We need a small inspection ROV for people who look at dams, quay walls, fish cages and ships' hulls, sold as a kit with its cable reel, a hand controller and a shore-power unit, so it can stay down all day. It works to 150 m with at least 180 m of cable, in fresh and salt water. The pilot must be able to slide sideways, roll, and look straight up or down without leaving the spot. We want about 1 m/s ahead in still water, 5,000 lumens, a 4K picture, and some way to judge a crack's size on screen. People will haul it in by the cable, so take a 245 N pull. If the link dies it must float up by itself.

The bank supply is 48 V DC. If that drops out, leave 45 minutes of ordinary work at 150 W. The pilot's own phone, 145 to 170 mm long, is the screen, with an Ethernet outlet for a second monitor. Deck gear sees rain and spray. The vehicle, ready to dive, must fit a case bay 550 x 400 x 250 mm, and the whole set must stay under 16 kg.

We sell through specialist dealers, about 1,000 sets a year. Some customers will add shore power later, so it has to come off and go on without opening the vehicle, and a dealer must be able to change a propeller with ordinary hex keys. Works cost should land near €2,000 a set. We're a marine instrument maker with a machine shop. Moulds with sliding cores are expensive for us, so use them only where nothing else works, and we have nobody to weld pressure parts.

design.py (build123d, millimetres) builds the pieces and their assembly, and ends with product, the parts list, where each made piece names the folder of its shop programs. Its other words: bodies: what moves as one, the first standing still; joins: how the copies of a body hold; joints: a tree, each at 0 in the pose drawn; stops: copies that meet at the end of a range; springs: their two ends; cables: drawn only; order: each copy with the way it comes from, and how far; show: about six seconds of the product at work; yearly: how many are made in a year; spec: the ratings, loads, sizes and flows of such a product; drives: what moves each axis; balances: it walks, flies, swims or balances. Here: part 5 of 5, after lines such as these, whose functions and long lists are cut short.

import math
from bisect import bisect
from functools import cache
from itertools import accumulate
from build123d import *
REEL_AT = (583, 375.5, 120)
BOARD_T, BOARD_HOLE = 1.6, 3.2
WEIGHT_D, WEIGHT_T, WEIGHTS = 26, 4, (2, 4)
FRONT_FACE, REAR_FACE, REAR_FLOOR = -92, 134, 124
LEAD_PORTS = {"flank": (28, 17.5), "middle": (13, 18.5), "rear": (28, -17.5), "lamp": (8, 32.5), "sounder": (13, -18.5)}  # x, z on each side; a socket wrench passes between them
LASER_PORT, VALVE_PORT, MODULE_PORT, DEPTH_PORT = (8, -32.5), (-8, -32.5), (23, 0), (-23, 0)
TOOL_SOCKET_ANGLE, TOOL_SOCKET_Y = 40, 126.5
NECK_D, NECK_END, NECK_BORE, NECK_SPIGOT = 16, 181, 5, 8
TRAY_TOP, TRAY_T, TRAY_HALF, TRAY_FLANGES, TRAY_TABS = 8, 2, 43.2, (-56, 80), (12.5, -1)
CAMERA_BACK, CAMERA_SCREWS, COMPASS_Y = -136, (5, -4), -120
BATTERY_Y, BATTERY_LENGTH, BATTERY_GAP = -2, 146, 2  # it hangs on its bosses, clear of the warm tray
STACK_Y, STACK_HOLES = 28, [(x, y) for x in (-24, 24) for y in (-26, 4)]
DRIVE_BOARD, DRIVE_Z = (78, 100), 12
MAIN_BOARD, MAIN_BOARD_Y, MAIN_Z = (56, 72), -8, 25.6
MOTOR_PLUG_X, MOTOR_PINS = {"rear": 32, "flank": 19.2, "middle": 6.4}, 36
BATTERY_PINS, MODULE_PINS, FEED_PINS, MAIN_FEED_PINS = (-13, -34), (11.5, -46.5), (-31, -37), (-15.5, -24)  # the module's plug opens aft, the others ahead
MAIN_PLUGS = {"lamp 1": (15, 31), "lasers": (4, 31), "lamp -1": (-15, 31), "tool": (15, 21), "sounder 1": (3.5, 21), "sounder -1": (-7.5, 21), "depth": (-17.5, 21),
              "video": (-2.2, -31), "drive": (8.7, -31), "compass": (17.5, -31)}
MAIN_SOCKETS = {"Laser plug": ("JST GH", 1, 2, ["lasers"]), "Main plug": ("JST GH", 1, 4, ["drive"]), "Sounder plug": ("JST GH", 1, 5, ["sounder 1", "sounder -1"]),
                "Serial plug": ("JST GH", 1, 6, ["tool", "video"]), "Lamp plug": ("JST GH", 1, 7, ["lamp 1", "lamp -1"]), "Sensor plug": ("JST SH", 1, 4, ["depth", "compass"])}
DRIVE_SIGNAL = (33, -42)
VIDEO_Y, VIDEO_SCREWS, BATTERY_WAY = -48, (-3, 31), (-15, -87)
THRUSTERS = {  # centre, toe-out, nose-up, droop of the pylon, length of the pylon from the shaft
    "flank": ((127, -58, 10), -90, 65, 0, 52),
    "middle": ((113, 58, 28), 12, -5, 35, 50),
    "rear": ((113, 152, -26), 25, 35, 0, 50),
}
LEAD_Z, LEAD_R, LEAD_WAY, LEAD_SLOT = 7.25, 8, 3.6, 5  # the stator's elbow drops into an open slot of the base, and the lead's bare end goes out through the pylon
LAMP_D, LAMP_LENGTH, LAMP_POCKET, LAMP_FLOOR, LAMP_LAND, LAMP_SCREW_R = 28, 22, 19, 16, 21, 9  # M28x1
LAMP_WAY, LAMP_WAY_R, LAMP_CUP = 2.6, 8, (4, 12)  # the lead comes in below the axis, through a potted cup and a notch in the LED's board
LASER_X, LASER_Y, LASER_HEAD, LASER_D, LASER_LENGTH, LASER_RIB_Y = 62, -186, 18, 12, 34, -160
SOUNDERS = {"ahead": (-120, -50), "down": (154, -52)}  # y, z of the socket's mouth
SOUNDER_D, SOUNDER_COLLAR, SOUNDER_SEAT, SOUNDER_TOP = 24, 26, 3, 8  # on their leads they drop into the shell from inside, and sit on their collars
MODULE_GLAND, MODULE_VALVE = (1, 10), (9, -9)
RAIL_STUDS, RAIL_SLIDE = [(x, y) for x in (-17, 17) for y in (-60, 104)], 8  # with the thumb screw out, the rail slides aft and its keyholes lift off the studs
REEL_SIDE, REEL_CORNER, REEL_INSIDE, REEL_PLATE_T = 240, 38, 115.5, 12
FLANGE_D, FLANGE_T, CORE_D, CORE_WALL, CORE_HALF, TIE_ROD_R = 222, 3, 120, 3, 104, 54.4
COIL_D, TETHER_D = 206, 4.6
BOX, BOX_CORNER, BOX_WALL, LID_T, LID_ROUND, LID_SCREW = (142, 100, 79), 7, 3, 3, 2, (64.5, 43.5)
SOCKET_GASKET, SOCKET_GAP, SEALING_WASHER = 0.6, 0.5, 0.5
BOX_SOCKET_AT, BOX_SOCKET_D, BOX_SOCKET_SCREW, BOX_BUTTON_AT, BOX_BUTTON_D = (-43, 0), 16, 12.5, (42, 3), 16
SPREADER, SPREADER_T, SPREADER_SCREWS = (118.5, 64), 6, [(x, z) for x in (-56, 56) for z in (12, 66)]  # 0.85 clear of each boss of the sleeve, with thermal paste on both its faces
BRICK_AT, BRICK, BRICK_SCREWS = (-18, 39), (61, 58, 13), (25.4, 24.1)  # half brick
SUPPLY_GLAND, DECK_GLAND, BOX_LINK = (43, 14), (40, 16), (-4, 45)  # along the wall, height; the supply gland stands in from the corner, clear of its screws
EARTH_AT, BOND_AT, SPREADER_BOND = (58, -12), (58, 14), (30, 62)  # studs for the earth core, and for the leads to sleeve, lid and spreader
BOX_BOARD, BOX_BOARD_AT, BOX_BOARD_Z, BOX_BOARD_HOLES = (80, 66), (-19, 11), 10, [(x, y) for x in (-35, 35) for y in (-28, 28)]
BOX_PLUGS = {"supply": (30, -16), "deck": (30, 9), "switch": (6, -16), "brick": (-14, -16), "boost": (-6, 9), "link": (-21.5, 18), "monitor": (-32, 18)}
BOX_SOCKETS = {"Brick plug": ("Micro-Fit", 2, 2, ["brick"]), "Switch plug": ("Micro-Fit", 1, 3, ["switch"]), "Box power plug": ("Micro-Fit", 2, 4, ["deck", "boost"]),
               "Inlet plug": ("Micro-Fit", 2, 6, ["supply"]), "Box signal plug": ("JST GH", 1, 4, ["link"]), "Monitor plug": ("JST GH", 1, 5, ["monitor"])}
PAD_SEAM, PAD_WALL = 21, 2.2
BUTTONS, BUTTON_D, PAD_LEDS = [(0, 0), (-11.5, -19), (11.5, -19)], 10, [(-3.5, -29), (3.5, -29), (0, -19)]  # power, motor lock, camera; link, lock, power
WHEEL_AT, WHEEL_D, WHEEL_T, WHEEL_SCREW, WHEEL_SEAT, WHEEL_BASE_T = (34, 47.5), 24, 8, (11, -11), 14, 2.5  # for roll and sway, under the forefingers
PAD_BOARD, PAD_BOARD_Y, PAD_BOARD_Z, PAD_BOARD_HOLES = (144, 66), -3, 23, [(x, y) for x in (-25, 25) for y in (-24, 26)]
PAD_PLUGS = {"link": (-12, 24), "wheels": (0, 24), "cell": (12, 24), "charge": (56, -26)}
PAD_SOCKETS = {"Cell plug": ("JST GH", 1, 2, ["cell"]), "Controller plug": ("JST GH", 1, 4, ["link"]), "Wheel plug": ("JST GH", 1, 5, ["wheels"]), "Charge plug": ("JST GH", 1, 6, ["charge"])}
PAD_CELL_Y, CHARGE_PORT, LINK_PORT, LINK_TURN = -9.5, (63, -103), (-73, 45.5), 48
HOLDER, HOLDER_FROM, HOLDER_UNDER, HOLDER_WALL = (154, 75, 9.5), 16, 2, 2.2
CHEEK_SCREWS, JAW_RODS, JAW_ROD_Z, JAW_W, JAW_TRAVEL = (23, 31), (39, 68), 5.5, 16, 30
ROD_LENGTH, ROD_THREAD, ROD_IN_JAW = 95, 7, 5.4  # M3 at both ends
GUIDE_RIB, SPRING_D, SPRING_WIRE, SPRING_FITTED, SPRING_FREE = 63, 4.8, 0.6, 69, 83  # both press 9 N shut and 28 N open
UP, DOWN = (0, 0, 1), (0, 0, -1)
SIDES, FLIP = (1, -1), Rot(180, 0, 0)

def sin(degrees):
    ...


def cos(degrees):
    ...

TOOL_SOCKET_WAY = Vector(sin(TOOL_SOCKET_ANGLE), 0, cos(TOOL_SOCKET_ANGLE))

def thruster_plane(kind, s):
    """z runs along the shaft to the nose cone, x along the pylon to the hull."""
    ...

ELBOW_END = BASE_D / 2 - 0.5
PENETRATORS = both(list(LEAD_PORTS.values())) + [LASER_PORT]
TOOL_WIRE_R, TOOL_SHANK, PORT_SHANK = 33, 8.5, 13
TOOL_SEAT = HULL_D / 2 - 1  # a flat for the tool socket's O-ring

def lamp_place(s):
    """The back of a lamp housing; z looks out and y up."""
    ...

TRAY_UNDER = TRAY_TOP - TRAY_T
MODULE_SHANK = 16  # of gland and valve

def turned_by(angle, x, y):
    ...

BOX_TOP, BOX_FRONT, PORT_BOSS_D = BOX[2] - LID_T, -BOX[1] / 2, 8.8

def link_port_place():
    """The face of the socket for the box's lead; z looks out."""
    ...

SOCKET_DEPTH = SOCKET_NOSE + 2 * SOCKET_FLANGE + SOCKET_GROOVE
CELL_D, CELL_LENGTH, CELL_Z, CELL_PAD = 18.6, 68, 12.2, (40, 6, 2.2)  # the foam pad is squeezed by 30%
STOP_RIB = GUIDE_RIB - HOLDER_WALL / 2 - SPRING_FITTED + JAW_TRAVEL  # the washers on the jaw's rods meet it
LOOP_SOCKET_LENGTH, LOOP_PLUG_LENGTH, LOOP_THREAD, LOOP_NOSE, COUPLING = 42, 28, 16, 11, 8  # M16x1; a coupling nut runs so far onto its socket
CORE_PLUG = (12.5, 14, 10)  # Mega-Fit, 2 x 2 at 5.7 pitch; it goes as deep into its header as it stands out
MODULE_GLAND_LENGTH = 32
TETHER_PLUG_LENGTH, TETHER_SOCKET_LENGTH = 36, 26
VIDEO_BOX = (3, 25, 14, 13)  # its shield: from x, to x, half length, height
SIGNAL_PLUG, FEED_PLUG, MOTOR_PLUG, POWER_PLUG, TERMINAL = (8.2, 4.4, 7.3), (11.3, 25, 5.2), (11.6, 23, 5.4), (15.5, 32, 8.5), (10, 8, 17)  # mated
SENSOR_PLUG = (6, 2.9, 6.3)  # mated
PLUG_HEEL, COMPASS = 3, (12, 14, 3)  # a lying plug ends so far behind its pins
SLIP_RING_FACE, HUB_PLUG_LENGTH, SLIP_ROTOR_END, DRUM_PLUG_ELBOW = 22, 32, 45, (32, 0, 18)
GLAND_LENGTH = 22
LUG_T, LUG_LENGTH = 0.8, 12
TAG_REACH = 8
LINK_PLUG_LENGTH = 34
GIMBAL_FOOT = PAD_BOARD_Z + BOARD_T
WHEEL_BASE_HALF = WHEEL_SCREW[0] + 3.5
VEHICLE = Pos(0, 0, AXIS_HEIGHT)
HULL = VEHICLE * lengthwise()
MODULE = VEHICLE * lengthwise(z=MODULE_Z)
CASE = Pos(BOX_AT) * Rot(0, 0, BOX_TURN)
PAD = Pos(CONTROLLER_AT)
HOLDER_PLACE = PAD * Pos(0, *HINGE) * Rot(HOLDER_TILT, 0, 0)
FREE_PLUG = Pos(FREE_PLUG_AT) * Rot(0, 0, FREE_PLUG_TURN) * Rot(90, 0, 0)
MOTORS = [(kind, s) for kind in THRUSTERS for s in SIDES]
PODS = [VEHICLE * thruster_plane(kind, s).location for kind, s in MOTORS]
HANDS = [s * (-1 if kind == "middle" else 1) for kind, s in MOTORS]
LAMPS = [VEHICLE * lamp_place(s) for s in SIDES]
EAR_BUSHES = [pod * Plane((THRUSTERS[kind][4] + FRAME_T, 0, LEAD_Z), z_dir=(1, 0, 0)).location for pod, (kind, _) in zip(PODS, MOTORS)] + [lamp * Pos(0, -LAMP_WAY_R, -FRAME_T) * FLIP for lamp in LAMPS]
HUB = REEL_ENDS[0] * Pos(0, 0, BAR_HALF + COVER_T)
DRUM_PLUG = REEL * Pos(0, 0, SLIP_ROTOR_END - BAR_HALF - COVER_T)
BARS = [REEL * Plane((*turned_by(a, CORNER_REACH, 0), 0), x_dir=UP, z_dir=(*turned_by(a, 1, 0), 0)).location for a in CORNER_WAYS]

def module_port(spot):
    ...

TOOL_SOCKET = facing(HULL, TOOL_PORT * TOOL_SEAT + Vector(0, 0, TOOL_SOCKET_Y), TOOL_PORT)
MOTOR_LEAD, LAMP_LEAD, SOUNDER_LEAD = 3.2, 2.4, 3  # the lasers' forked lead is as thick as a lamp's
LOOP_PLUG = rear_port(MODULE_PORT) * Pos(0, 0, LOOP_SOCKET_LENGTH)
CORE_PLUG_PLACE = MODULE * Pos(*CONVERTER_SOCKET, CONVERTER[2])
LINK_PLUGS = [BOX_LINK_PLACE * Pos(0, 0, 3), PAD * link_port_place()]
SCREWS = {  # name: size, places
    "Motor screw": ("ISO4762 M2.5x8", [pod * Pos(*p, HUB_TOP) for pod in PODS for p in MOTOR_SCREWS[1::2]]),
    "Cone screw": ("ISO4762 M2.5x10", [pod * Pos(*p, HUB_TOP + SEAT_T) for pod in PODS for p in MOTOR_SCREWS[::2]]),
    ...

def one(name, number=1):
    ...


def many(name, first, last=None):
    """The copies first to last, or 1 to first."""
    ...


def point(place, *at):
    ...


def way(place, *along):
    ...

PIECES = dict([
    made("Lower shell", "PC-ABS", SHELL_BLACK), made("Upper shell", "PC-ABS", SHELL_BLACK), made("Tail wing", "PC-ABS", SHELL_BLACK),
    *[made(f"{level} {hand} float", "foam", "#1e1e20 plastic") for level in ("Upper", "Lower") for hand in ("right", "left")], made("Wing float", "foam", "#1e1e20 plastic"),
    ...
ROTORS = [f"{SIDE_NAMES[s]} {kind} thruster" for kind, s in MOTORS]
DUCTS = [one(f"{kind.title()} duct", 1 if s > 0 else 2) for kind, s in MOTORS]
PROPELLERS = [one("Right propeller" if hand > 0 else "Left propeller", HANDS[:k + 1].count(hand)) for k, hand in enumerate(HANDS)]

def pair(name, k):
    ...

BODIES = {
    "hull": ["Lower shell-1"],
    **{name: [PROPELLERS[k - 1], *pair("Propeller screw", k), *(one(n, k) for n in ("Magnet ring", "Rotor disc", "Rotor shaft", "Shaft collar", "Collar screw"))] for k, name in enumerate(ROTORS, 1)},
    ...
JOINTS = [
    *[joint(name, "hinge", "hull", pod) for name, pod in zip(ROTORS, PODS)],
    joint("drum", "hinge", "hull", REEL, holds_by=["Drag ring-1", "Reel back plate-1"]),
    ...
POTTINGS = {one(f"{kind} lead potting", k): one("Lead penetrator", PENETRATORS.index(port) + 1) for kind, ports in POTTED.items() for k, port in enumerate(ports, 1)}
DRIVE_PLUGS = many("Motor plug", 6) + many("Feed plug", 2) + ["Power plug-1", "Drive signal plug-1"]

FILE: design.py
ON_MAIN, ON_BOX, ON_PAD = ([c for piece, (*_, leads) in sockets.items() for c in many(piece, len(leads))] for sockets in (MAIN_SOCKETS, BOX_SOCKETS, PAD_SOCKETS))
JOINS = [
    *[[f"{level} {hand} float-1", f"{level} shell-1", "glue"] for level in ("Upper", "Lower") for hand in ("right", "left")], ["Wing float-1", "Tail wing-1", "glue"],
    *[[c, "Left frame-1" if k % 2 else "Right frame-1", "press"] for k, c in enumerate(many("Ear bush", len(EAR_BUSHES)))],
    *[[c, "Tray-1", "press"] for c in many("Tray stand-off", 6)], *[[c, "Box floor-1", "press"] for c in many("Box stand-off", 6)],
    *[[c, "Upper shell-1", "press"] for c in many("Rail insert", 5)], *[[c, "Lower shell-1", "press"] for c in many("Weight insert", 4)],  # melted in with a hot tip
    *[[c, "Drive board-1", "solder"] for c in DRIVE_PLUGS],
    *[[c, "Main board-1", "solder"] for c in ON_MAIN + ["Feed plug-3"]],
    *[[c, "Box board-1", "solder"] for c in ON_BOX],
    *[[c, "Controller board-1", "solder"] for c in ON_PAD + many("Gimbal", 2) + many("Button", 3) + ["Wi-Fi module-1"]],
    *[[c, "Tray-1", "glue"] for c in ("Thermal pad-1", "Video pad-1", "Wall pad-1", "Wall pad-2", "Compass-1")], ["Tether socket-1", "Tether neck-1", "glue"], ["Module saddle-1", "Module tube-1", "clamp"],
    *[[potting, penetrator, "glue"] for potting, penetrator in POTTINGS.items()], ["Loop potting-1", "Module gland-1", "glue"],
    ["Core plug-1", "Converter-1", "press"],  # pushed home until its latch catches
    ["Camera ring-1", "Camera-1", "press"],
    *[[c, "Controller top-1", "glue"] for c in many("Light pipe", len(PAD_LEDS))],
    *[j for k in range(1, 7) for j in ([one("Stator", k), one("Motor base", k), "glue"], [one("Magnet ring", k), one("Rotor disc", k), "glue"], [one("Rotor shaft", k), one("Rotor disc", k), "press"],
                                       *([bush, one("Motor base", k), "press"] for bush in pair("Bush", k)))],
    *[j for k in (1, 2) for j in ([one("Lamp LED", k), one("Lamp housing", k), "glue"], [one("Lamp potting", k), one("Lamp housing", k), "glue"], [one("Lamp shroud", k), one("Lamp bezel", k), "glue"],
                                  [one("Laser", k), "Lower shell-1", "glue"], [one("Jaw pad", k), one("Holder jaw", k), "glue"], [one("Holder stay", k), one("Hinge cheek", k), "glue"])],
    ["Forward sounder-1", "Lower shell-1", "glue"], ["Down sounder-1", "Lower shell-1", "glue"], ["Converter-1", "Module tube-1", "glue"],
    ["Reel bearing outer-1", "Reel front plate-1", "press"], ["Reel bearing outer-2", "Reel back plate-1", "press"],
    ["Reel bearing inner-1", "Hollow stub-1", "press"], ["Reel bearing inner-2", "Crank stub-1", "press"],
    ["Drag ring-1", "Drum flange-2", "glue"],
    ["Link plug-1", "Box link socket-1", "press"], ["Link plug-2", "Controller link socket-1", "press"],  # pushed in by hand and held by their contacts
    ["Cell pad-1", "Controller board-1", "glue"],
]


# ---------------------------------------------------------------- Order of assembly
def put(copies, direction=None, travel=40, **more):
    step = {"put": [copies] if isinstance(copies, str) else list(copies), **more}
    return {**step, "from": list(direction), "travel": travel} if direction else step


def drive_in(name, numbers=None):
    """Screws go in along their own axes; those that point the same way share a step."""
    size, places = SCREWS[name]
    steps = {}
    for k in numbers or range(1, len(places) + 1):
        steps.setdefault(tuple(round(v, 4) + 0.0 for v in way(places[k - 1], *UP)), []).append(one(name, k))
    return [put(copies, direction, float(size.split("x")[-1]) + 1) for direction, copies in steps.items()]


def group(name, *steps):
    return {"group": name, "steps": list(steps)}


def rings(copies):
    """O-rings are stretched open and rolled into their grooves."""
    return put(copies, in_place="opened")


AFT, AHEAD, RIGHT, LEFT = (0, 1, 0), (0, -1, 0), (1, 0, 0), (-1, 0, 0)


def thruster_steps(k):
    nose, tail, two = way(PODS[k - 1], *UP), way(PODS[k - 1], *DOWN), (2 * k - 1, 2 * k)
    return [
        group(f"stator {k}", put(one("Motor base", k)), put(one("Bush", two[0]), nose, 10), put(one("Bush", two[1]), tail, 10), put(one("Stator", k), tail, 22)),
        group(f"rotor {k}", put(one("Rotor disc", k)), put(one("Rotor shaft", k), nose, 12), put(one("Magnet ring", k), nose, 36)),
        group(f"thruster {k}", put(DUCTS[k - 1]), put(f"@stator {k}", tail, 50), *drive_in("Motor screw", two), put(f"@rotor {k}", tail, 55),
              put(one("Shaft collar", k), nose, 20), *drive_in("Collar screw", [k]), put(PROPELLERS[k - 1], tail, 40), *drive_in("Propeller screw", two),
              put(one("Nose cone", k), nose, 20), *drive_in("Cone screw", two), *([put(one("Flank guard", k), tail, 25), *drive_in("Guard screw", two)] if k <= 2 else [])),
    ]


def side_steps(n):
    """The lamp and the frame of the right (1) or left (2) side."""
    out, hand = way(LAMPS[n - 1], *UP), ("Right", "Left")[n - 1]
    return [
        group(f"lamp {n}", put(one("Lamp housing", n)), put(one("Lamp LED", n), out, 10), put(one("Lamp potting", n), in_place="poured"), put(one("Reflector", n), out, 10), rings([one("Lamp seal", n)]),
              put(one("Lamp glass", n), out, 10), put(one("Lamp bezel", n), out, 20), put(one("Lamp shroud", n), out, 20)),
        group(f"{hand} side", put(f"{hand} frame-1"), put(f"@lamp {n}", out, 20), *drive_in("Lamp screw", (2 * n - 1, 2 * n)),
              *[step for k in (n, n + 2, n + 4) for step in (put(f"@thruster {k}", way(PODS[k - 1], *LEFT), 20), *drive_in("Pylon screw", (2 * k - 1, 2 * k)))],
              *[put(one("Ear bush", k), way(EAR_BUSHES[k - 1], *UP), 6) for k in range(n, len(EAR_BUSHES) + 1, 2)]),
    ]


HOLDER_OUT, HOLDER_IN = way(HOLDER_PLACE, *UP), way(HOLDER_PLACE, *DOWN)
BOX_BACK, BOX_FORE, BOX_RIGHT = way(CASE, *AFT), way(CASE, *AHEAD), way(CASE, *RIGHT)
# Each lead from the water has a bare end while it is threaded: through pylon or lamp, the frame's ear, and its penetrator in the rear cap.
# There it is potted, and only then gets its plug. Sides, sounders and lasers lie beside the hull on their leads while it is closed.
ORDER = [
    *[step for k in range(1, 7) for step in thruster_steps(k)], *side_steps(1), *side_steps(2),
    group("drive board", put("Drive board-1"), put(DRIVE_PLUGS, UP, 10)),
    group("main board", put("Main board-1"), put(ON_MAIN + ["Feed plug-3"], UP, 10)),
    group("tray", put("Tray-1"), put(many("Tray stand-off", 6), DOWN, 10), put("Wall pad-1", RIGHT, 5), put("Wall pad-2", LEFT, 5), put("Compass-1", DOWN, 12)),
    group("camera", put(["Camera-1", "Camera lens-1"]), put("Camera ring-1", AHEAD, 28)),
    group("nose", put("Front cap-1"), rings(many("Hull seal", 2) + ["Port seal-1"]), put("Port dome-1", AHEAD, 10), put("Port ring-1", AHEAD, 32)),
    group("pressure hull", put("Rear cap-1"), rings(many("Hull seal", 3, 4) + many("Gland seal", 3) + many("Socket seal", len(PENETRATORS) + 2)),
          put(many("Lead penetrator", len(PENETRATORS)) + ["Hull valve-1", "Depth sensor-1"], AFT, 25), put("Tether neck-1", AFT, 25), *drive_in("Neck screw"), put("Tether socket-1", AFT, 30), put("Loop socket-1", AFT, 25),
          put("Tool socket-1", way(TOOL_SOCKET, *UP), 15), put(POTTINGS, in_place="poured"), put("@tray", AHEAD, 30), *drive_in("Tray screw"),
          put("@camera", AHEAD, 20), *drive_in("Camera screw"), put("Battery-1", DOWN, 50), *drive_in("Battery screw"), put(["Thermal pad-1", "Video pad-1"], UP, 20), put("Video module-1", UP, 30), *drive_in("Video screw"),
          put("@drive board", UP, 40), put(many("Board spacer", 4), UP, 20), put("@main board", UP, 25), *drive_in("Main board screw"),
          put("Hull tube-1", AHEAD, 320), put("Tray ring-1", AHEAD, 125), put("@nose", AHEAD, 140)),
    group("chassis", put("@pressure hull"), put("@Right side", RIGHT, 60), put("@Left side", LEFT, 60), *drive_in("Tie screw"), put(many("Frame shim", 2), DOWN, 30), *drive_in("Front tie screw")),
    group("rear feet right", put("Rear foot-1"), put("Foot arm-1", UP, 10), *drive_in("Rear foot screw", (1, 2))),
    group("rear feet left", put("Rear foot-2"), put("Foot arm-2", UP, 10), *drive_in("Rear foot screw", (3, 4))),
    group("belly", put("Lower shell-1"), put(many("Weight insert", 4), DOWN, 40), put(many("Front foot", 2), DOWN, 20), *drive_in("Front foot screw"), *drive_in("Foot stud"),
          put("@rear feet right", DOWN, 20), put("@rear feet left", DOWN, 20), *drive_in("Foot arm screw"), put(["Lower right float-1", "Lower left float-1"], UP, 70),
          put(["Forward sounder-1", "Down sounder-1"], UP, 75), put(many("Laser", 2), UP, 20)),
    group("back", put("Upper shell-1"), put(many("Rail insert", 5), UP, 10), put(["Upper right float-1", "Upper left float-1"], DOWN, 60)),
    group("wing", put("Tail wing-1"), put("Wing float-1", DOWN, 20)),
    group("rail", put("Module rail-1"), put(["Module saddle-1", "Module band-1"], UP, 10), *drive_in("Clamp screw")),
    group("module nose", put("Module nose cap-1"), rings(many("Module seal", 2))),
    group("module tail", put("Module tail cap-1"), rings(many("Module seal", 3, 4) + many("Gland seal", 5, 6)), put("Module gland-1", AFT, 20), put("Loop potting-1", in_place="poured"),
          put("Relief valve-1", AFT, 40)),
    group("converter", put("Converter-1"), put("Core plug-1", AFT, 15)),
    group("module can", put("Module tube-1"), put("@module tail", AFT, 30), put("@converter", AHEAD, 120), put("@module nose", AHEAD, 30)),
    group("module", put("@rail"), put("@module can", AFT, 200), put("Clamp knob-1", DOWN, 25)),
    put("@belly"), put("@chassis", UP, 120),
    put("@back", UP, 100), *drive_in("Shell screw"), *drive_in("Nose screw"), put("@wing", UP, 50), *drive_in("Wing screw"),
    put(many("Rail stud", 4), UP, 10), put("@module", path=[[0, RAIL_SLIDE, 0], [0, 0, 30]]), put("Thumb screw-1", UP, 12), put("Loop plug-1", AFT, 25),
    rings(["Gland seal-4"]), put("Tether plug-1", AFT, 20),
    *[put(c, path=[[0, 0, k * WEIGHT_T - 27], [0, -70, 0]]) for c, k in zip(many("Trim weight", sum(WEIGHTS)), [*range(WEIGHTS[0]), *range(WEIGHTS[1])])], *drive_in("Weight screw"), *drive_in("Long weight screw"),

    group("near flange", put("Drum flange-1"), put("Hollow stub-1", AFT, 27), *drive_in("Stub screw", range(1, 5))),
    group("far flange", put("Drum flange-2"), put("Crank stub-1", AHEAD, 48), *drive_in("Stub screw", range(5, 9)), put("Drag ring-1", AFT, 45)),
    group("crank", put("Crank-1"), put("Crank knob-1", AFT, 10), put("Knob pin-1", AFT, 55), put("Knob nut-1", AHEAD, 10)),
    group("drum", put("@near flange"), put("Drum core-1", AFT, 20), put("@far flange", AFT, 20), *drive_in("Tie rod"), put(many("Tie nut", 4), AHEAD, 10), put(many("Tie nut", 5, 8), AFT, 10),
          put(["Reel bearing outer-1", "Reel bearing inner-1"], AHEAD, 14), put(["Reel bearing outer-2", "Reel bearing inner-2"], AFT, 36)),
    group("reel", put("@drum"), put("Reel front plate-1", AHEAD, 15), put("Reel back plate-1", AFT, 40),
          *[put(one("Cross bar", k), way(bar, *UP), 25) for k, bar in enumerate(BARS, 1)], *drive_in("Bar screw"), *drive_in("Side screw"), *drive_in("Lip screw"),
          put("Reel cover-1", AHEAD, 10), *drive_in("Cover screw"), put(["Slip ring stator-1", "Slip ring rotor-1"], AHEAD, 50), put("Hub plug-1", AHEAD, 12),
          put("Drum plug-1", path=[[0, 16, 0], [REEL_SIDE / 2 + 20, 0, 0]]),
          put("@crank", AFT, 10), put("Crank washer-1", AFT, 5), *drive_in("Crank screw"),
          put("Tether coil-1", in_place="wound")),  # coil and tether are one cable, whose first turn is tied round the core
    put("@reel", UP, 20),

    group("spreader", put("Heat spreader-1"), put("Step-up brick-1", BOX_BACK, 10), *drive_in("Brick screw"), put("Earth lug-3", BOX_BACK, 10), *drive_in("Earth screw", [3])),
    group("box board", put("Box board-1"), put(ON_BOX, UP, 12)),
    group("box floor", put("Box floor-1"), put(many("Box stand-off", 6), DOWN, 12), put(many("Earth lug", 2), UP, 10), *drive_in("Earth screw", (1, 2)),
          put("@box board", UP, 10), *drive_in("Box board screw"), put("Box gasket-1", UP, 30), put(many("Toothed washer", 4), UP, 5)),
    group("box lid", put("Box lid-1"), put("Socket gasket-1", UP, 5), put(["Monitor socket-1", "Socket cap-1"], UP, 18), *drive_in("Socket screw"),
          put("Power button-1", UP, 25), put("Lid earth tag-1", DOWN, 22), put("Button nut-1", DOWN, 22)),
    group("box", put("Box sleeve-1"), put("Box gland-1", BOX_FORE, 12), put("Gland nut-1", BOX_BACK, 8), put("Box gland-2", BOX_BACK, 12), put("Gland nut-2", BOX_FORE, 8),
          put("Box link socket-1", BOX_RIGHT, 12), put("Sleeve earth tag-1", way(CASE, *LEFT), 8), put("Link socket nut-1", way(CASE, *LEFT), 8),
          put("@spreader", UP, 75), put(many("Sealing washer", 4), BOX_FORE, 5), *drive_in("Spreader screw"),
          put("@box floor", DOWN, 30), *drive_in("Floor screw"), put("Box gasket-2", UP, 5), put(many("Toothed washer", 5, 8), UP, 5), put("@box lid", UP, 25), *drive_in("Lid screw"), put("Link plug-1", BOX_RIGHT, 10)),
    put("@box", UP, 20), put(["Supply plug sleeve-1", "Supply plug boot-1", "Supply plug insert-1"], UP, 20),

    *[group(f"jaw {k}", put(one("Holder jaw", k)), put(one("Jaw pad", k), side, 10)) for k, side in enumerate((LEFT, RIGHT), 1)],
    group("sliding jaw", put("@jaw 1"), put(many("Jaw rod", 2), LEFT, 10)),
    group("holder", put("Holder plate-1"), put(many("Jaw spring", 2), HOLDER_IN, 12), put("@sliding jaw", RIGHT, ROD_LENGTH),
          *[put(many(name, 2), path=[[-8, 0, 0], [15 * v for v in HOLDER_IN]]) for name in ("Jaw washer", "Jaw nut")],
          put("@jaw 2", LEFT, 10), *drive_in("Jaw screw"),
          put(many("Hinge cheek", 2), HOLDER_IN, 12), *drive_in("Cheek screw"), put(many("Holder stay", 2), HOLDER_IN, 15)),
    # Once soldered, this board is lacquered on both faces; once its leads are in, neutral silicone buries the plugs.
    group("controller board", put("Controller board-1"), put(ON_PAD + many("Button", 3) + ["Wi-Fi module-1"], UP, 10), put(["Gimbal-1", "Stick-1"], UP, 10), put(["Gimbal-2", "Stick-2"], UP, 10), put("Cell pad-1", DOWN, 5)),
    group("controller top", put("Controller top-1"), put(many("Light pipe", len(PAD_LEDS)), UP, 18), put("Holder arm-1", UP, 10), *drive_in("Arm screw")),
    group("controller", put("Controller bottom-1"), put(["Controller cell-1", "Controller link socket-1", "Charging port-1"], UP, 25), put("@controller board", UP, 15), *drive_in("Controller board screw"),
          *[put([one("Wheel base", k), one("Thumb wheel", k)], UP, 15) for k in (1, 2)], *drive_in("Wheel screw"),
          put("@controller top", UP, 50), *drive_in("Controller screw"), put("@holder", HOLDER_OUT, 25), put(many("Friction washer", 2), HOLDER_OUT, 15), *drive_in("Hinge screw"), put("Hinge nut-1", RIGHT, 12),
          put("Link plug-2", way(LINK_PLUGS[1], *UP), 10)),
    put("@controller", UP, 20),
]


# ---------------------------------------------------------------- Cables
def at(place, *spot):
    return (place * Pos(*spot)).position


def laid(corners, radius):
    """Points and directions along straight runs whose corners are rounded."""
    corners = [Vector(c) for c in corners]
    ways = [(b - a).normalized() for a, b in zip(corners, corners[1:])]
    out = [(corners[0], ways[0])]
    for corner, before, after in zip(corners[1:], ways, ways[1:]):
        half = math.radians(before.get_angle(after)) / 2
        reach, middle = radius * math.tan(half), (before + after).normalized()
        out += [(corner - before * reach, before)] * ((corner - before * reach - out[-1][0]).length > 1.5 and half > 0.05)
        out += [(corner + (after - before).normalized() * (radius / math.cos(half) - radius), middle)] * (half > 0.45 or half <= 0.05)
        out += [(corner + after * reach, after)] * (half > 0.05)
    return out + [(corners[-1], ways[-1])]


def draped(before, points, after):
    """A cable that lies freely between two laid stretches."""
    points = [before[-1][0], *map(Vector, points), after[0][0]]
    return before + [(b, ((b - a).normalized() + (c - b).normalized()).normalized()) for a, b, c in zip(points, points[1:], points[2:])] + after


def cable(d, finish, run, body="hull"):
    return {"d": d, "finish": finish, "through": [[body, [round(v, 2) for v in p], [round(v, 4) for v in t]] for p, t in run]}


def lead(d, corners, place=VEHICLE, side=1, finish="black rubber", body="hull"):
    """Corners are given in a unit's own frame, for its right side."""
    return cable(d, finish, laid([at(place, side * x, y, z) for x, y, z in corners], 3.4 * d), body)


def twin(d, corners, place=VEHICLE, side=1):
    """A red and a black wire side by side."""
    run = laid([at(place, side * x, y, z) for x, y, z in corners], 4.5 * d)
    apart = list(accumulate((t for _, t in run), lambda n, t: (n - t * n.dot(t)).normalized(), initial=Vector(1, 1, 1)))[1:]
    return [cable(d, f"{colour} rubber", [(p + n * (s * d / 2), t) for (p, t), n in zip(run, apart)]) for colour, s in zip(("red", "black"), SIDES)]


def mouth(place, z, along=1):
    return [(at(place, 0, 0, z), Vector(way(place, 0, 0, along)))]


BATTERY_WIRE, CHARGE_WIRE, SIGNAL_LEAD, FEED_WIRE, RIBBON, EARTH_WIRE = 3.5, 2.4, 2, 1.8, 1.5, 1.6
TETHER_YELLOW, EARTH_GREEN = "#cfee1c rubber", "#7fb414 rubber"
DRIVE_TOP, MAIN_TOP, OVER_PLUG, BETWEEN_BOARDS, OVER_BOX_BOARD = DRIVE_Z + BOARD_T, MAIN_Z + BOARD_T, 5.2, 23, 46
DRY_END, LASER_FORK = REAR_FACE - PORT_SHANK, -90  # where the leads come out in the hull, and the thin ones lose their jackets; where the right laser's lead joins the left one's
LANES = {"flank": (53, 7.5), "middle": (53, 3.5), "lamp": (49.3, 7.8), "sounder": (16.5, -47), "laser": (12, -47.9)}  # x, z under the frames and under the hull


def into(port, turn, end=DRY_END):
    """The last corner of a lead in the water, and its way through the penetrator."""
    return [(port[0], turn, port[1]), (port[0], end, port[1])]


def out_of(port, turn):
    """The start and the first corner of a lead inside the hull."""
    return [(port[0], DRY_END, port[1]), (port[0], turn, port[1])]


def lane(name, first, last):
    return [(LANES[name][0], y, LANES[name][1]) for y in (first, last)]


def from_above(x, y, top):
    return [(x, y, top + OVER_PLUG), (x, y, top)]


def main_plug(name, side=1, high=SIGNAL_PLUG[2]):
    x, y = MAIN_PLUGS[name]
    return from_above(side * x, STACK_Y + MAIN_BOARD_Y + y, MAIN_TOP + high)


def lying_plug(pins, way, size, away, board=(STACK_Y, DRIVE_TOP)):
    """A corner in front of a lying plug, and its end."""
    return [(pins[0], board[0] + pins[1] + way * (size[1] - PLUG_HEEL + v), board[1] + size[2] / 2) for v in (away, 0)]


def motor_lead(kind, s):
    """In one length from the stator to the drive board."""
    pod = lambda x: tuple(thruster_plane(kind, 1).from_local_coords((x, 0, LEAD_Z)))
    reach, port, (turn, away) = THRUSTERS[kind][4], LEAD_PORTS[kind], (100, 11) if kind == "rear" else (105, 6)
    run = {"flank": [pod(reach + 18), *lane("flank", -28, 162), *into(port, 162, turn)], "middle": [pod(reach + 17), *lane("middle", 68, 165), *into(port, 165, turn)],
           "rear": [pod(reach + 21), (50, 162, port[1]), *into(port, 162, turn)]}[kind]
    return lead(MOTOR_LEAD, [pod(ELBOW_END), *run, *lying_plug((MOTOR_PLUG_X[kind], MOTOR_PINS), 1, MOTOR_PLUG, away)], side=s)


def side_leads(s):
    """Of a lamp, a laser and a sounder."""
    lamp, (y, z), sounder = lambda z: tuple(at(lamp_place(1), 0, -LAMP_WAY_R, z)), SOUNDERS["ahead" if s > 0 else "down"], LEAD_PORTS["sounder"]
    belly = [(0, y, -28), (24, y - 2, -29), (19, -112, -43), *lane("sounder", -98, 136), (26, 163, -39)] if s > 0 else [(0, y, -40)]
    across, level = LANES["laser"]
    laser = [(-across, -100, level + 1.5), (-across, LASER_FORK, level)] if s > 0 else [*lane("laser", LASER_FORK, 136), (21, 158, -42), *into((-LASER_PORT[0], LASER_PORT[1]), 163.5)]
    return [
        lead(LAMP_LEAD, [lamp(LAMP_FLOOR + BOARD_T), lamp(-13), (71, -102, 4), *lane("lamp", -84, 160), (38, 160, 30), *into(LEAD_PORTS["lamp"], 160)], side=s),
        lead(RIBBON, [*out_of(LEAD_PORTS["lamp"], 100), (15, 80, 39), *main_plug("lamp 1")], side=s),
        lead(LAMP_LEAD, [(LASER_X, LASER_Y + LASER_LENGTH, 0), (LASER_X, -143, 0), (38, -114, -4), (11, -104, -44), *laser], side=s),
        lead(SOUNDER_LEAD, [(0, y, z + SOUNDER_TOP), *belly, *into(sounder, 169)], side=s),
        lead(RIBBON, [*out_of(sounder, 104), (5, 103, -4), (4, 102, 39), (2, 62, 39.7), *main_plug(f"sounder {s}", s)], side=s),
    ]


def box_plug(name, high=TERMINAL[2]):
    return (BOX_BOARD_AT[0] + BOX_PLUGS[name][0], BOX_BOARD_AT[1] + BOX_PLUGS[name][1], BOX_BOARD_Z + BOARD_T + high)


def gland_run(name, gland, s, down):
    """From a plug of the box's board over an arch, which comes down at y = down, and out through its gland."""
    (x, y, z), top = box_plug(name), gland[1] + 32
    return laid([at(CASE, *p) for p in ((x, y, z), (x, y, top), (gland[0], down, top), (gland[0], down, gland[1]), (gland[0], s * (BOX[1] / 2 + GLAND_LENGTH), gland[1]))], 3.4 * TETHER_D)


def pad_plug(name):
    x, y = PAD_PLUGS[name]
    return from_above(x, PAD_BOARD_Y + y, GIMBAL_FOOT + SIGNAL_PLUG[2])


def earth_lead(*corners):
    """From the second stud."""
    return lead(EARTH_WIRE, [(BOND_AT[0], BOND_AT[1] + LUG_LENGTH + v, LUG_LEVEL) for v in (0, 7)] + list(corners), CASE, finish=EARTH_GREEN)


VIDEO_FRONT, VIDEO_BACK, VIDEO_LEVEL, TOOL_WIRE = VIDEO_Y - VIDEO_BOX[2], VIDEO_Y + VIDEO_BOX[2], DRIVE_Z + 6, TOOL_SOCKET_WAY * TOOL_WIRE_R
SPREADER_FACE = BOX_FRONT + BOX_WALL + SPREADER_T
BRICK_FACE, LUG_LEVEL = SPREADER_FACE + BRICK[2], BOX_BOARD_Z + 1.6
BATTERY_FRONT, ON_FLOOR = BATTERY_Y - BATTERY_LENGTH / 2, TETHER_D / 2 + 0.2
MODULE_SLACK = [at(MODULE, *turned_by(6 + 714 * sin(a / 2) ** 2, 0, -10 - 4 * sin(a / 2) ** 2 - 5 * sin(a) ** 2), 152 - 114 * a / 180)
                for a in range(9, 180, 9)]  # lets the converter be plugged in before it goes into the tube

PAY_OFF = 50  # where the tether leaves the coil, in degrees from its top
COIL_END = Vector(REEL_AT) + Vector(-sin(PAY_OFF), 0, cos(PAY_OFF)) * (COIL_D / 2 + TETHER_D / 2) + Vector(0, -25, 0)

# Supply rails
#   48 V, 4.5 A: supply plug - supply lead - box board (6.3 A fuse) - power button - step-up brick, which loses 8 W at its full 200 W and warms the case by 15 K.
#     The lead's third core earths the floor; leads from a second stud earth sleeve, lid and spreader.
#     Behind the button and a 0.5 A fuse, a regulator on the box board makes 3.3 V for the monitor's modem, and an isolated one 5 V for the controller.
#   300 V, 0.6 A, isolated, 1 A fuse: brick - box board - deck lead - slip ring - tether - line coupler of the video module - module loop - converter.
#   12.6 V, 12 A, 15 A fuse: converter - module loop - drive board. It bears the mean load and charges the battery, which bears the peaks.
#     The water cools the loop, which holds two thin-walled cores of 1 mm2 and two of 0.14 mm2 for the 300 V; in the hull the 12 A run in two wires of 1.5 mm2.
#   10.8 V, 14.4 Ah, 50 A fuse: battery - drive board - 7 A fuse - feed lead - main board, which makes 5 V (lasers, sounders) and 3.3 V (controller chip, compass, depth sensor).
#     Each lamp (2.5 A), the video module (1 A) and the tool socket (1 A) have a fuse of their own there.
#     The battery is off until the line coupler sees the box's voltage or the controller's call, and tells it by the wake lead.
#   3.6 V: the controller's cell - controller board, whose power button latches its regulator on and off; a charger on the board fills it from the USB-C port at 0.26 A.
#   5 V, limited to 1 A: box board - link lead, beside the modem's pair - controller board, which it runs while the charger fills the cell. Diodes keep it off the USB-C port.
# Loads and inputs; each lead from the water runs through a potted penetrator in the rear cap to a keyed plug on its board
#   Six motors, 4.4 A rated and 6.6 A peak: one sensorless three-phase driver each on the drive board, three-core lead to an MR30 plug. No brakes or encoders.
#   Two lamps, 9 V 2 A: a current regulator each on the main board, two-core lead; they are held to a tenth until the depth sensor reads water, which cools them.
#   Two sounders: a four-core lead each (5 V, ground, ping, echo). Two lasers: a two-core lead with a moulded fork. Compass, depth sensor and tool socket: a four-core lead each. All end on the main board.
#   Camera: data and 5 V by a ribbon from the video module, which the main board feeds; its modem talks over the tether to the box, and by the link lead to the controller, whose Wi-Fi module passes the picture to the phone.
# A modem on the box board listens on the same pair; the monitor has its own supply.
#   Two sticks and two thumb wheels on the controller's board command the six motions.
#   Stop: the controller's lock button, or a lost link, takes the enable line from all six drivers, and the vehicle floats up, with its tail raised if much cable is out; the power button cuts the tether's supply.
CABLES = [
    *[motor_lead(kind, s) for kind, s in MOTORS], *side_leads(1), *side_leads(-1),
    lead(RIBBON, [*out_of(LASER_PORT, 99), (1.5, 98, -12), (1.5, 98, 32), (5, 72, 39.7), *main_plug("lasers")]),
    lead(RIBBON, [(-DEPTH_PORT[0], REAR_FACE - PORT_SHANK, 0), (-DEPTH_PORT[0], 104, 0), (17.5, 98, 34), (18, 62, 38), *main_plug("depth", -1, SENSOR_PLUG[2])], side=-1),
    lead(RIBBON, [tuple(TOOL_SOCKET_WAY * r + Vector(0, TOOL_SOCKET_Y)) for r in (TOOL_SEAT - TOOL_SHANK, TOOL_WIRE_R)] + [(TOOL_WIRE.X, 108, TOOL_WIRE.Z), (18, 92, 35), (18, 62, 38), *main_plug("tool")]),
    lead(RIBBON, [*main_plug("drive")[::-1], (19, -21, 36), *from_above(DRIVE_SIGNAL[0], STACK_Y + DRIVE_SIGNAL[1], DRIVE_TOP + SIGNAL_PLUG[2])], finish="grey plastic"),
    lead(RIBBON, [*main_plug("video")[::-1], (6, -24, 39), (6, -27, VIDEO_LEVEL), (6, VIDEO_BACK, VIDEO_LEVEL)], finish="grey plastic"),
    lead(RIBBON, [*main_plug("compass", high=SENSOR_PLUG[2])[::-1], (12, -40, 39), (12, -72, 24), (13, -88, 14), (13, -88, -1), (0, -104, TRAY_UNDER - 1.5), (0, COMPASS_Y + COMPASS[1] / 2, TRAY_UNDER - 1.5)], finish="grey plastic"),
    *twin(FEED_WIRE, [*lying_plug(FEED_PINS, -1, FEED_PLUG, 9)[::-1], *lying_plug(MAIN_FEED_PINS, -1, FEED_PLUG, 14.5, (STACK_Y + MAIN_BOARD_Y, MAIN_TOP))]),
    lead(RIBBON, [(0, CAMERA_BACK, TRAY_TOP + 2.5), (0, -95, TRAY_TOP + 2.5), (9, -72, VIDEO_LEVEL), (9, VIDEO_FRONT, VIDEO_LEVEL)], finish="grey plastic"),
    *[lead(BATTERY_WIRE, [(BATTERY_WAY[0], BATTERY_FRONT, -12), (*BATTERY_WAY, -12), (*BATTERY_WAY, DRIVE_TOP + POWER_PLUG[2] / 2), *lying_plug(BATTERY_PINS, -1, POWER_PLUG, 15)],
           VEHICLE * Pos(s * BATTERY_WIRE / 2, 0), finish=f"{colour} rubber") for s, colour in zip(SIDES, ("red", "black"))],
    lead(RIBBON, [(BATTERY_WAY[0], BATTERY_FRONT, -17), (BATTERY_WAY[0], BATTERY_WAY[1] - 4, -17), (BATTERY_WAY[0], BATTERY_WAY[1] - 4, 14), (5, -88, 17), (5, VIDEO_FRONT, 21)], finish="grey plastic"),
    *twin(CHARGE_WIRE, [*out_of(MODULE_PORT, 101), (16, 93, BETWEEN_BOARDS), (MODULE_PINS[0], 50, BETWEEN_BOARDS - 0.5), *lying_plug(MODULE_PINS, 1, FEED_PLUG, 26)]),
    lead(SIGNAL_LEAD, [*out_of((MODULE_PORT[0] - 2, 2.5), 105), (15.5, 101, 27), (2, 66, BETWEEN_BOARDS), (2, 6, BETWEEN_BOARDS), (18, -20, BETWEEN_BOARDS - 1), (18, VIDEO_BACK, BETWEEN_BOARDS - 1)], finish="orange rubber"),
    lead(SIGNAL_LEAD, [(0, NECK_END - TETHER_SOCKET_LENGTH, 0), (0, 114, 0), (-1.5, 104, BETWEEN_BOARDS), (-1.5, 4, BETWEEN_BOARDS), (12, -22, BETWEEN_BOARDS - 1), (12, VIDEO_BACK, BETWEEN_BOARDS - 1)], finish="orange rubber"),
    cable(TETHER_D, TETHER_YELLOW, draped(draped(mouth(LOOP_PLUG, LOOP_PLUG_LENGTH), [(26, 236, 85), (26, 259, 121), (9, 246, 161)],
                                                 mouth(module_port(MODULE_GLAND), MODULE_GLAND_LENGTH, -1) + mouth(module_port(MODULE_GLAND), -MODULE_SHANK, -1)), MODULE_SLACK, mouth(CORE_PLUG_PLACE, CORE_PLUG[2], -1))),
    cable(TETHER_D, TETHER_YELLOW, draped(mouth(HULL, NECK_END + 16) + mouth(HULL, NECK_END + TETHER_PLUG_LENGTH),
                                          [(0, 300, 82), (-1, 387, 80), (7, 468, 80), (42, 499, 80), (110, 480, 85), (213, 451, 100), (325, 422, 119), (423, 390, 133)], [(COIL_END, Vector(cos(PAY_OFF), -0.15, sin(PAY_OFF)).normalized())])),
    lead(TETHER_D, [(CORE_D / 2, *DRUM_PLUG_ELBOW[1:]), DRUM_PLUG_ELBOW], DRUM_PLUG, finish=TETHER_YELLOW, body="drum"),
    cable(TETHER_D, TETHER_YELLOW, draped(gland_run("deck", DECK_GLAND, 1, 6), [(403, 8, 11), (436, 14, 6), (477, 31, ON_FLOOR), (513, 77, ON_FLOOR + 1), (547, 113, 22), (571, 139, 60), (582, 157, 101)], mouth(HUB, SLIP_RING_FACE + HUB_PLUG_LENGTH, -1))),
    cable(TETHER_D, TETHER_YELLOW, draped(gland_run("supply", SUPPLY_GLAND, -1, -22), [(375, -190, 8), (392, -226, ON_FLOOR + 1), (398, -285, ON_FLOOR + 1), (394, -355, 5)], mouth(FREE_PLUG, 0))),
    cable(TETHER_D, "black rubber", draped(mouth(LINK_PLUGS[0], LINK_PLUG_LENGTH), [(492, -88, 24), (521, -70, 7), (553, -51, ON_FLOOR + 1), (589, -28, 8), (630, -19, 17)], mouth(LINK_PLUGS[1], LINK_PLUG_LENGTH, -1))),
    lead(EARTH_WIRE, [(SUPPLY_GLAND[0] + 3.2, BOX_FRONT + 8, SUPPLY_GLAND[1]), (SUPPLY_GLAND[0] + 3.2, BOX_FRONT + 12.5, SUPPLY_GLAND[1]), (EARTH_AT[0], EARTH_AT[1] - LUG_LENGTH - 5, LUG_LEVEL),
                      (EARTH_AT[0], EARTH_AT[1] - LUG_LENGTH, LUG_LEVEL)], CASE, finish=EARTH_GREEN),  # the supply lead's earth core
    earth_lead((65, 33, 22), *[(BOX[0] / 2 - BOX_WALL - 1, BOX_LINK[0], z) for z in (22, BOX_LINK[1] - 6 - TAG_REACH)]),
    earth_lead((58, 33, BOX_TOP - 1), *[(BOX_BUTTON_AT[0], y, BOX_TOP - 1) for y in (33, BOX_BUTTON_AT[1] + BOX_BUTTON_D / 2 + TAG_REACH)]),
    earth_lead((54, 33, 26), (54, -34, 34), *[(SPREADER_BOND[0], SPREADER_FACE + 1.6, SPREADER_BOND[1] - LUG_LENGTH - v) for v in (8, 0)]),
    *twin(2.2, [(*BOX_BUTTON_AT, BOX[2] - 22), (*BOX_BUTTON_AT, OVER_BOX_BOARD - 6), (15, 5, OVER_BOX_BOARD - 6), (*box_plug("switch")[:2], OVER_BOX_BOARD - 6), box_plug("switch")], CASE),
    *[wire for name, d in (("brick", 2.2), ("boost", 1.5)) for wire in twin(d, [(box_plug(name)[0], BRICK_FACE, OVER_BOX_BOARD), (*box_plug(name)[:2], OVER_BOX_BOARD), box_plug(name)], CASE)],
    lead(SIGNAL_LEAD, [(BOX[0] / 2 - 8, *BOX_LINK), (53, *BOX_LINK), (53, box_plug("link")[1], BOX_LINK[1]), (*box_plug("link")[:2], BOX_LINK[1]), box_plug("link", SIGNAL_PLUG[2])], CASE),
    lead(SIGNAL_LEAD, [(*BOX_SOCKET_AT, BOX[2] + SOCKET_GAP - 14), (*BOX_SOCKET_AT, 52), (*box_plug("monitor")[:2], 40), box_plug("monitor", SIGNAL_PLUG[2])], CASE),
    lead(RIBBON, [tuple(at(link_port_place(), 0, 0, -SOCKET_DEPTH)), tuple(at(link_port_place(), 0, 0, -18.5)), (-44, 32, 23), (-26, 28, 37), *pad_plug("link")], PAD),
    *[lead(RIBBON, [*[(WHEEL_AT[0] - WHEEL_BASE_HALF - v, WHEEL_AT[1] - 4, WHEEL_SEAT + WHEEL_BASE_T / 2) for v in (0, 8)], (5, 34, 22), (5, 33, 36), *pad_plug("wheels")], PAD, s) for s in SIDES],
    lead(RIBBON, [(CELL_LENGTH / 2, PAD_CELL_Y, CELL_Z), (44, PAD_CELL_Y, CELL_Z), (44, 8, CELL_Z), (12, 12, CELL_Z), (12, 33, CELL_Z), (12, 33, 37), *pad_plug("cell")], PAD, finish="red rubber"),
    lead(RIBBON, [(CHARGE_PORT[0], CHARGE_PORT[1] + SOCKET_DEPTH, PAD_SEAM), (CHARGE_PORT[0], -88, PAD_SEAM), (54, -76, 24), (56, -44, 37), *pad_plug("charge")], PAD, finish="red rubber"),
]
MIX = {"flank": (0.15, 0.86, -0.29), "middle": (1, -0.76, -1), "rear": (-0.08, 1, 0.25)}  # shares for straight travel (33 N), level ascent (51 N) and a level turn (3.4 N m)


def thrust(surge=0, heave=0, turn=0):
    """Turns of each propeller for a manoeuvre."""
    return {name: round(360 * hand * sum(a * b for a, b in zip(MIX[kind], (surge, heave, s * turn)))) for name, hand, (kind, s) in zip(ROTORS, HANDS, MOTORS)}


product = {
    "name": "Inspection ROV with shore-power kit",
    "yearly": 1000,
    "pieces": PIECES,
    "bodies": BODIES,
    "joins": JOINS,
    "joints": JOINTS,
    "stops": [{"joint": "jaw", "at": 0, "between": ["Holder jaw-1", "Holder plate-1"]}, {"joint": "jaw", "at": JAW_TRAVEL, "between": ["Jaw washer-1", "Holder plate-1"]}],
    "springs": [{"copy": one("Jaw spring", k), "from": ["jaw", point(HOLDER_PLACE, STOP_RIB - JAW_TRAVEL, y, JAW_ROD_Z)],
                 "to": ["holder", point(HOLDER_PLACE, GUIDE_RIB - HOLDER_WALL / 2, y, JAW_ROD_Z)]} for k, y in enumerate(JAW_RODS, 1)],
    # Direct drive at 0.023 N m/A: 4.4 A rated, 6.6 A peak, 4500 rpm and about 18 N of thrust at 12.6 V.
    "drives": [{"joint": name, "by": [one("Stator", k), one("Magnet ring", k)], "rated": 0.1, "peak": 0.15, "speed": 27000, "brake": False} for k, name in enumerate(ROTORS, 1)],
    "balances": True,
    "cables": CABLES,
    "order": ORDER,
    "show": [
        {"light": True, "seconds": 0.4},
        {"move": {"holder": 35, "jaw": JAW_TRAVEL}, "seconds": 0.8},
        {"move": {**thrust(heave=4), "drum": 120, "left stick.tilt": 15, "jaw": 0}, "seconds": 1.6, "steady": True},
        {"move": {**thrust(surge=6, heave=6), "drum": 420, "right stick.tilt": -15, "left stick.tilt": 0}, "seconds": 1.8, "steady": True},
        {"move": {**thrust(surge=6, heave=8, turn=3), "drum": 540, "right stick.tilt": 0, "right stick.lean": 15}, "seconds": 1.4, "steady": True},
    ],
    "spec": {
        "grams": 14130,
        "loads": [{"on": "Tether plug-1", "newtons": 245, "way": list(AFT), "at": point(HULL, 0, 0, NECK_END)}],  # the tether's working load of 25 kgf
    },
}
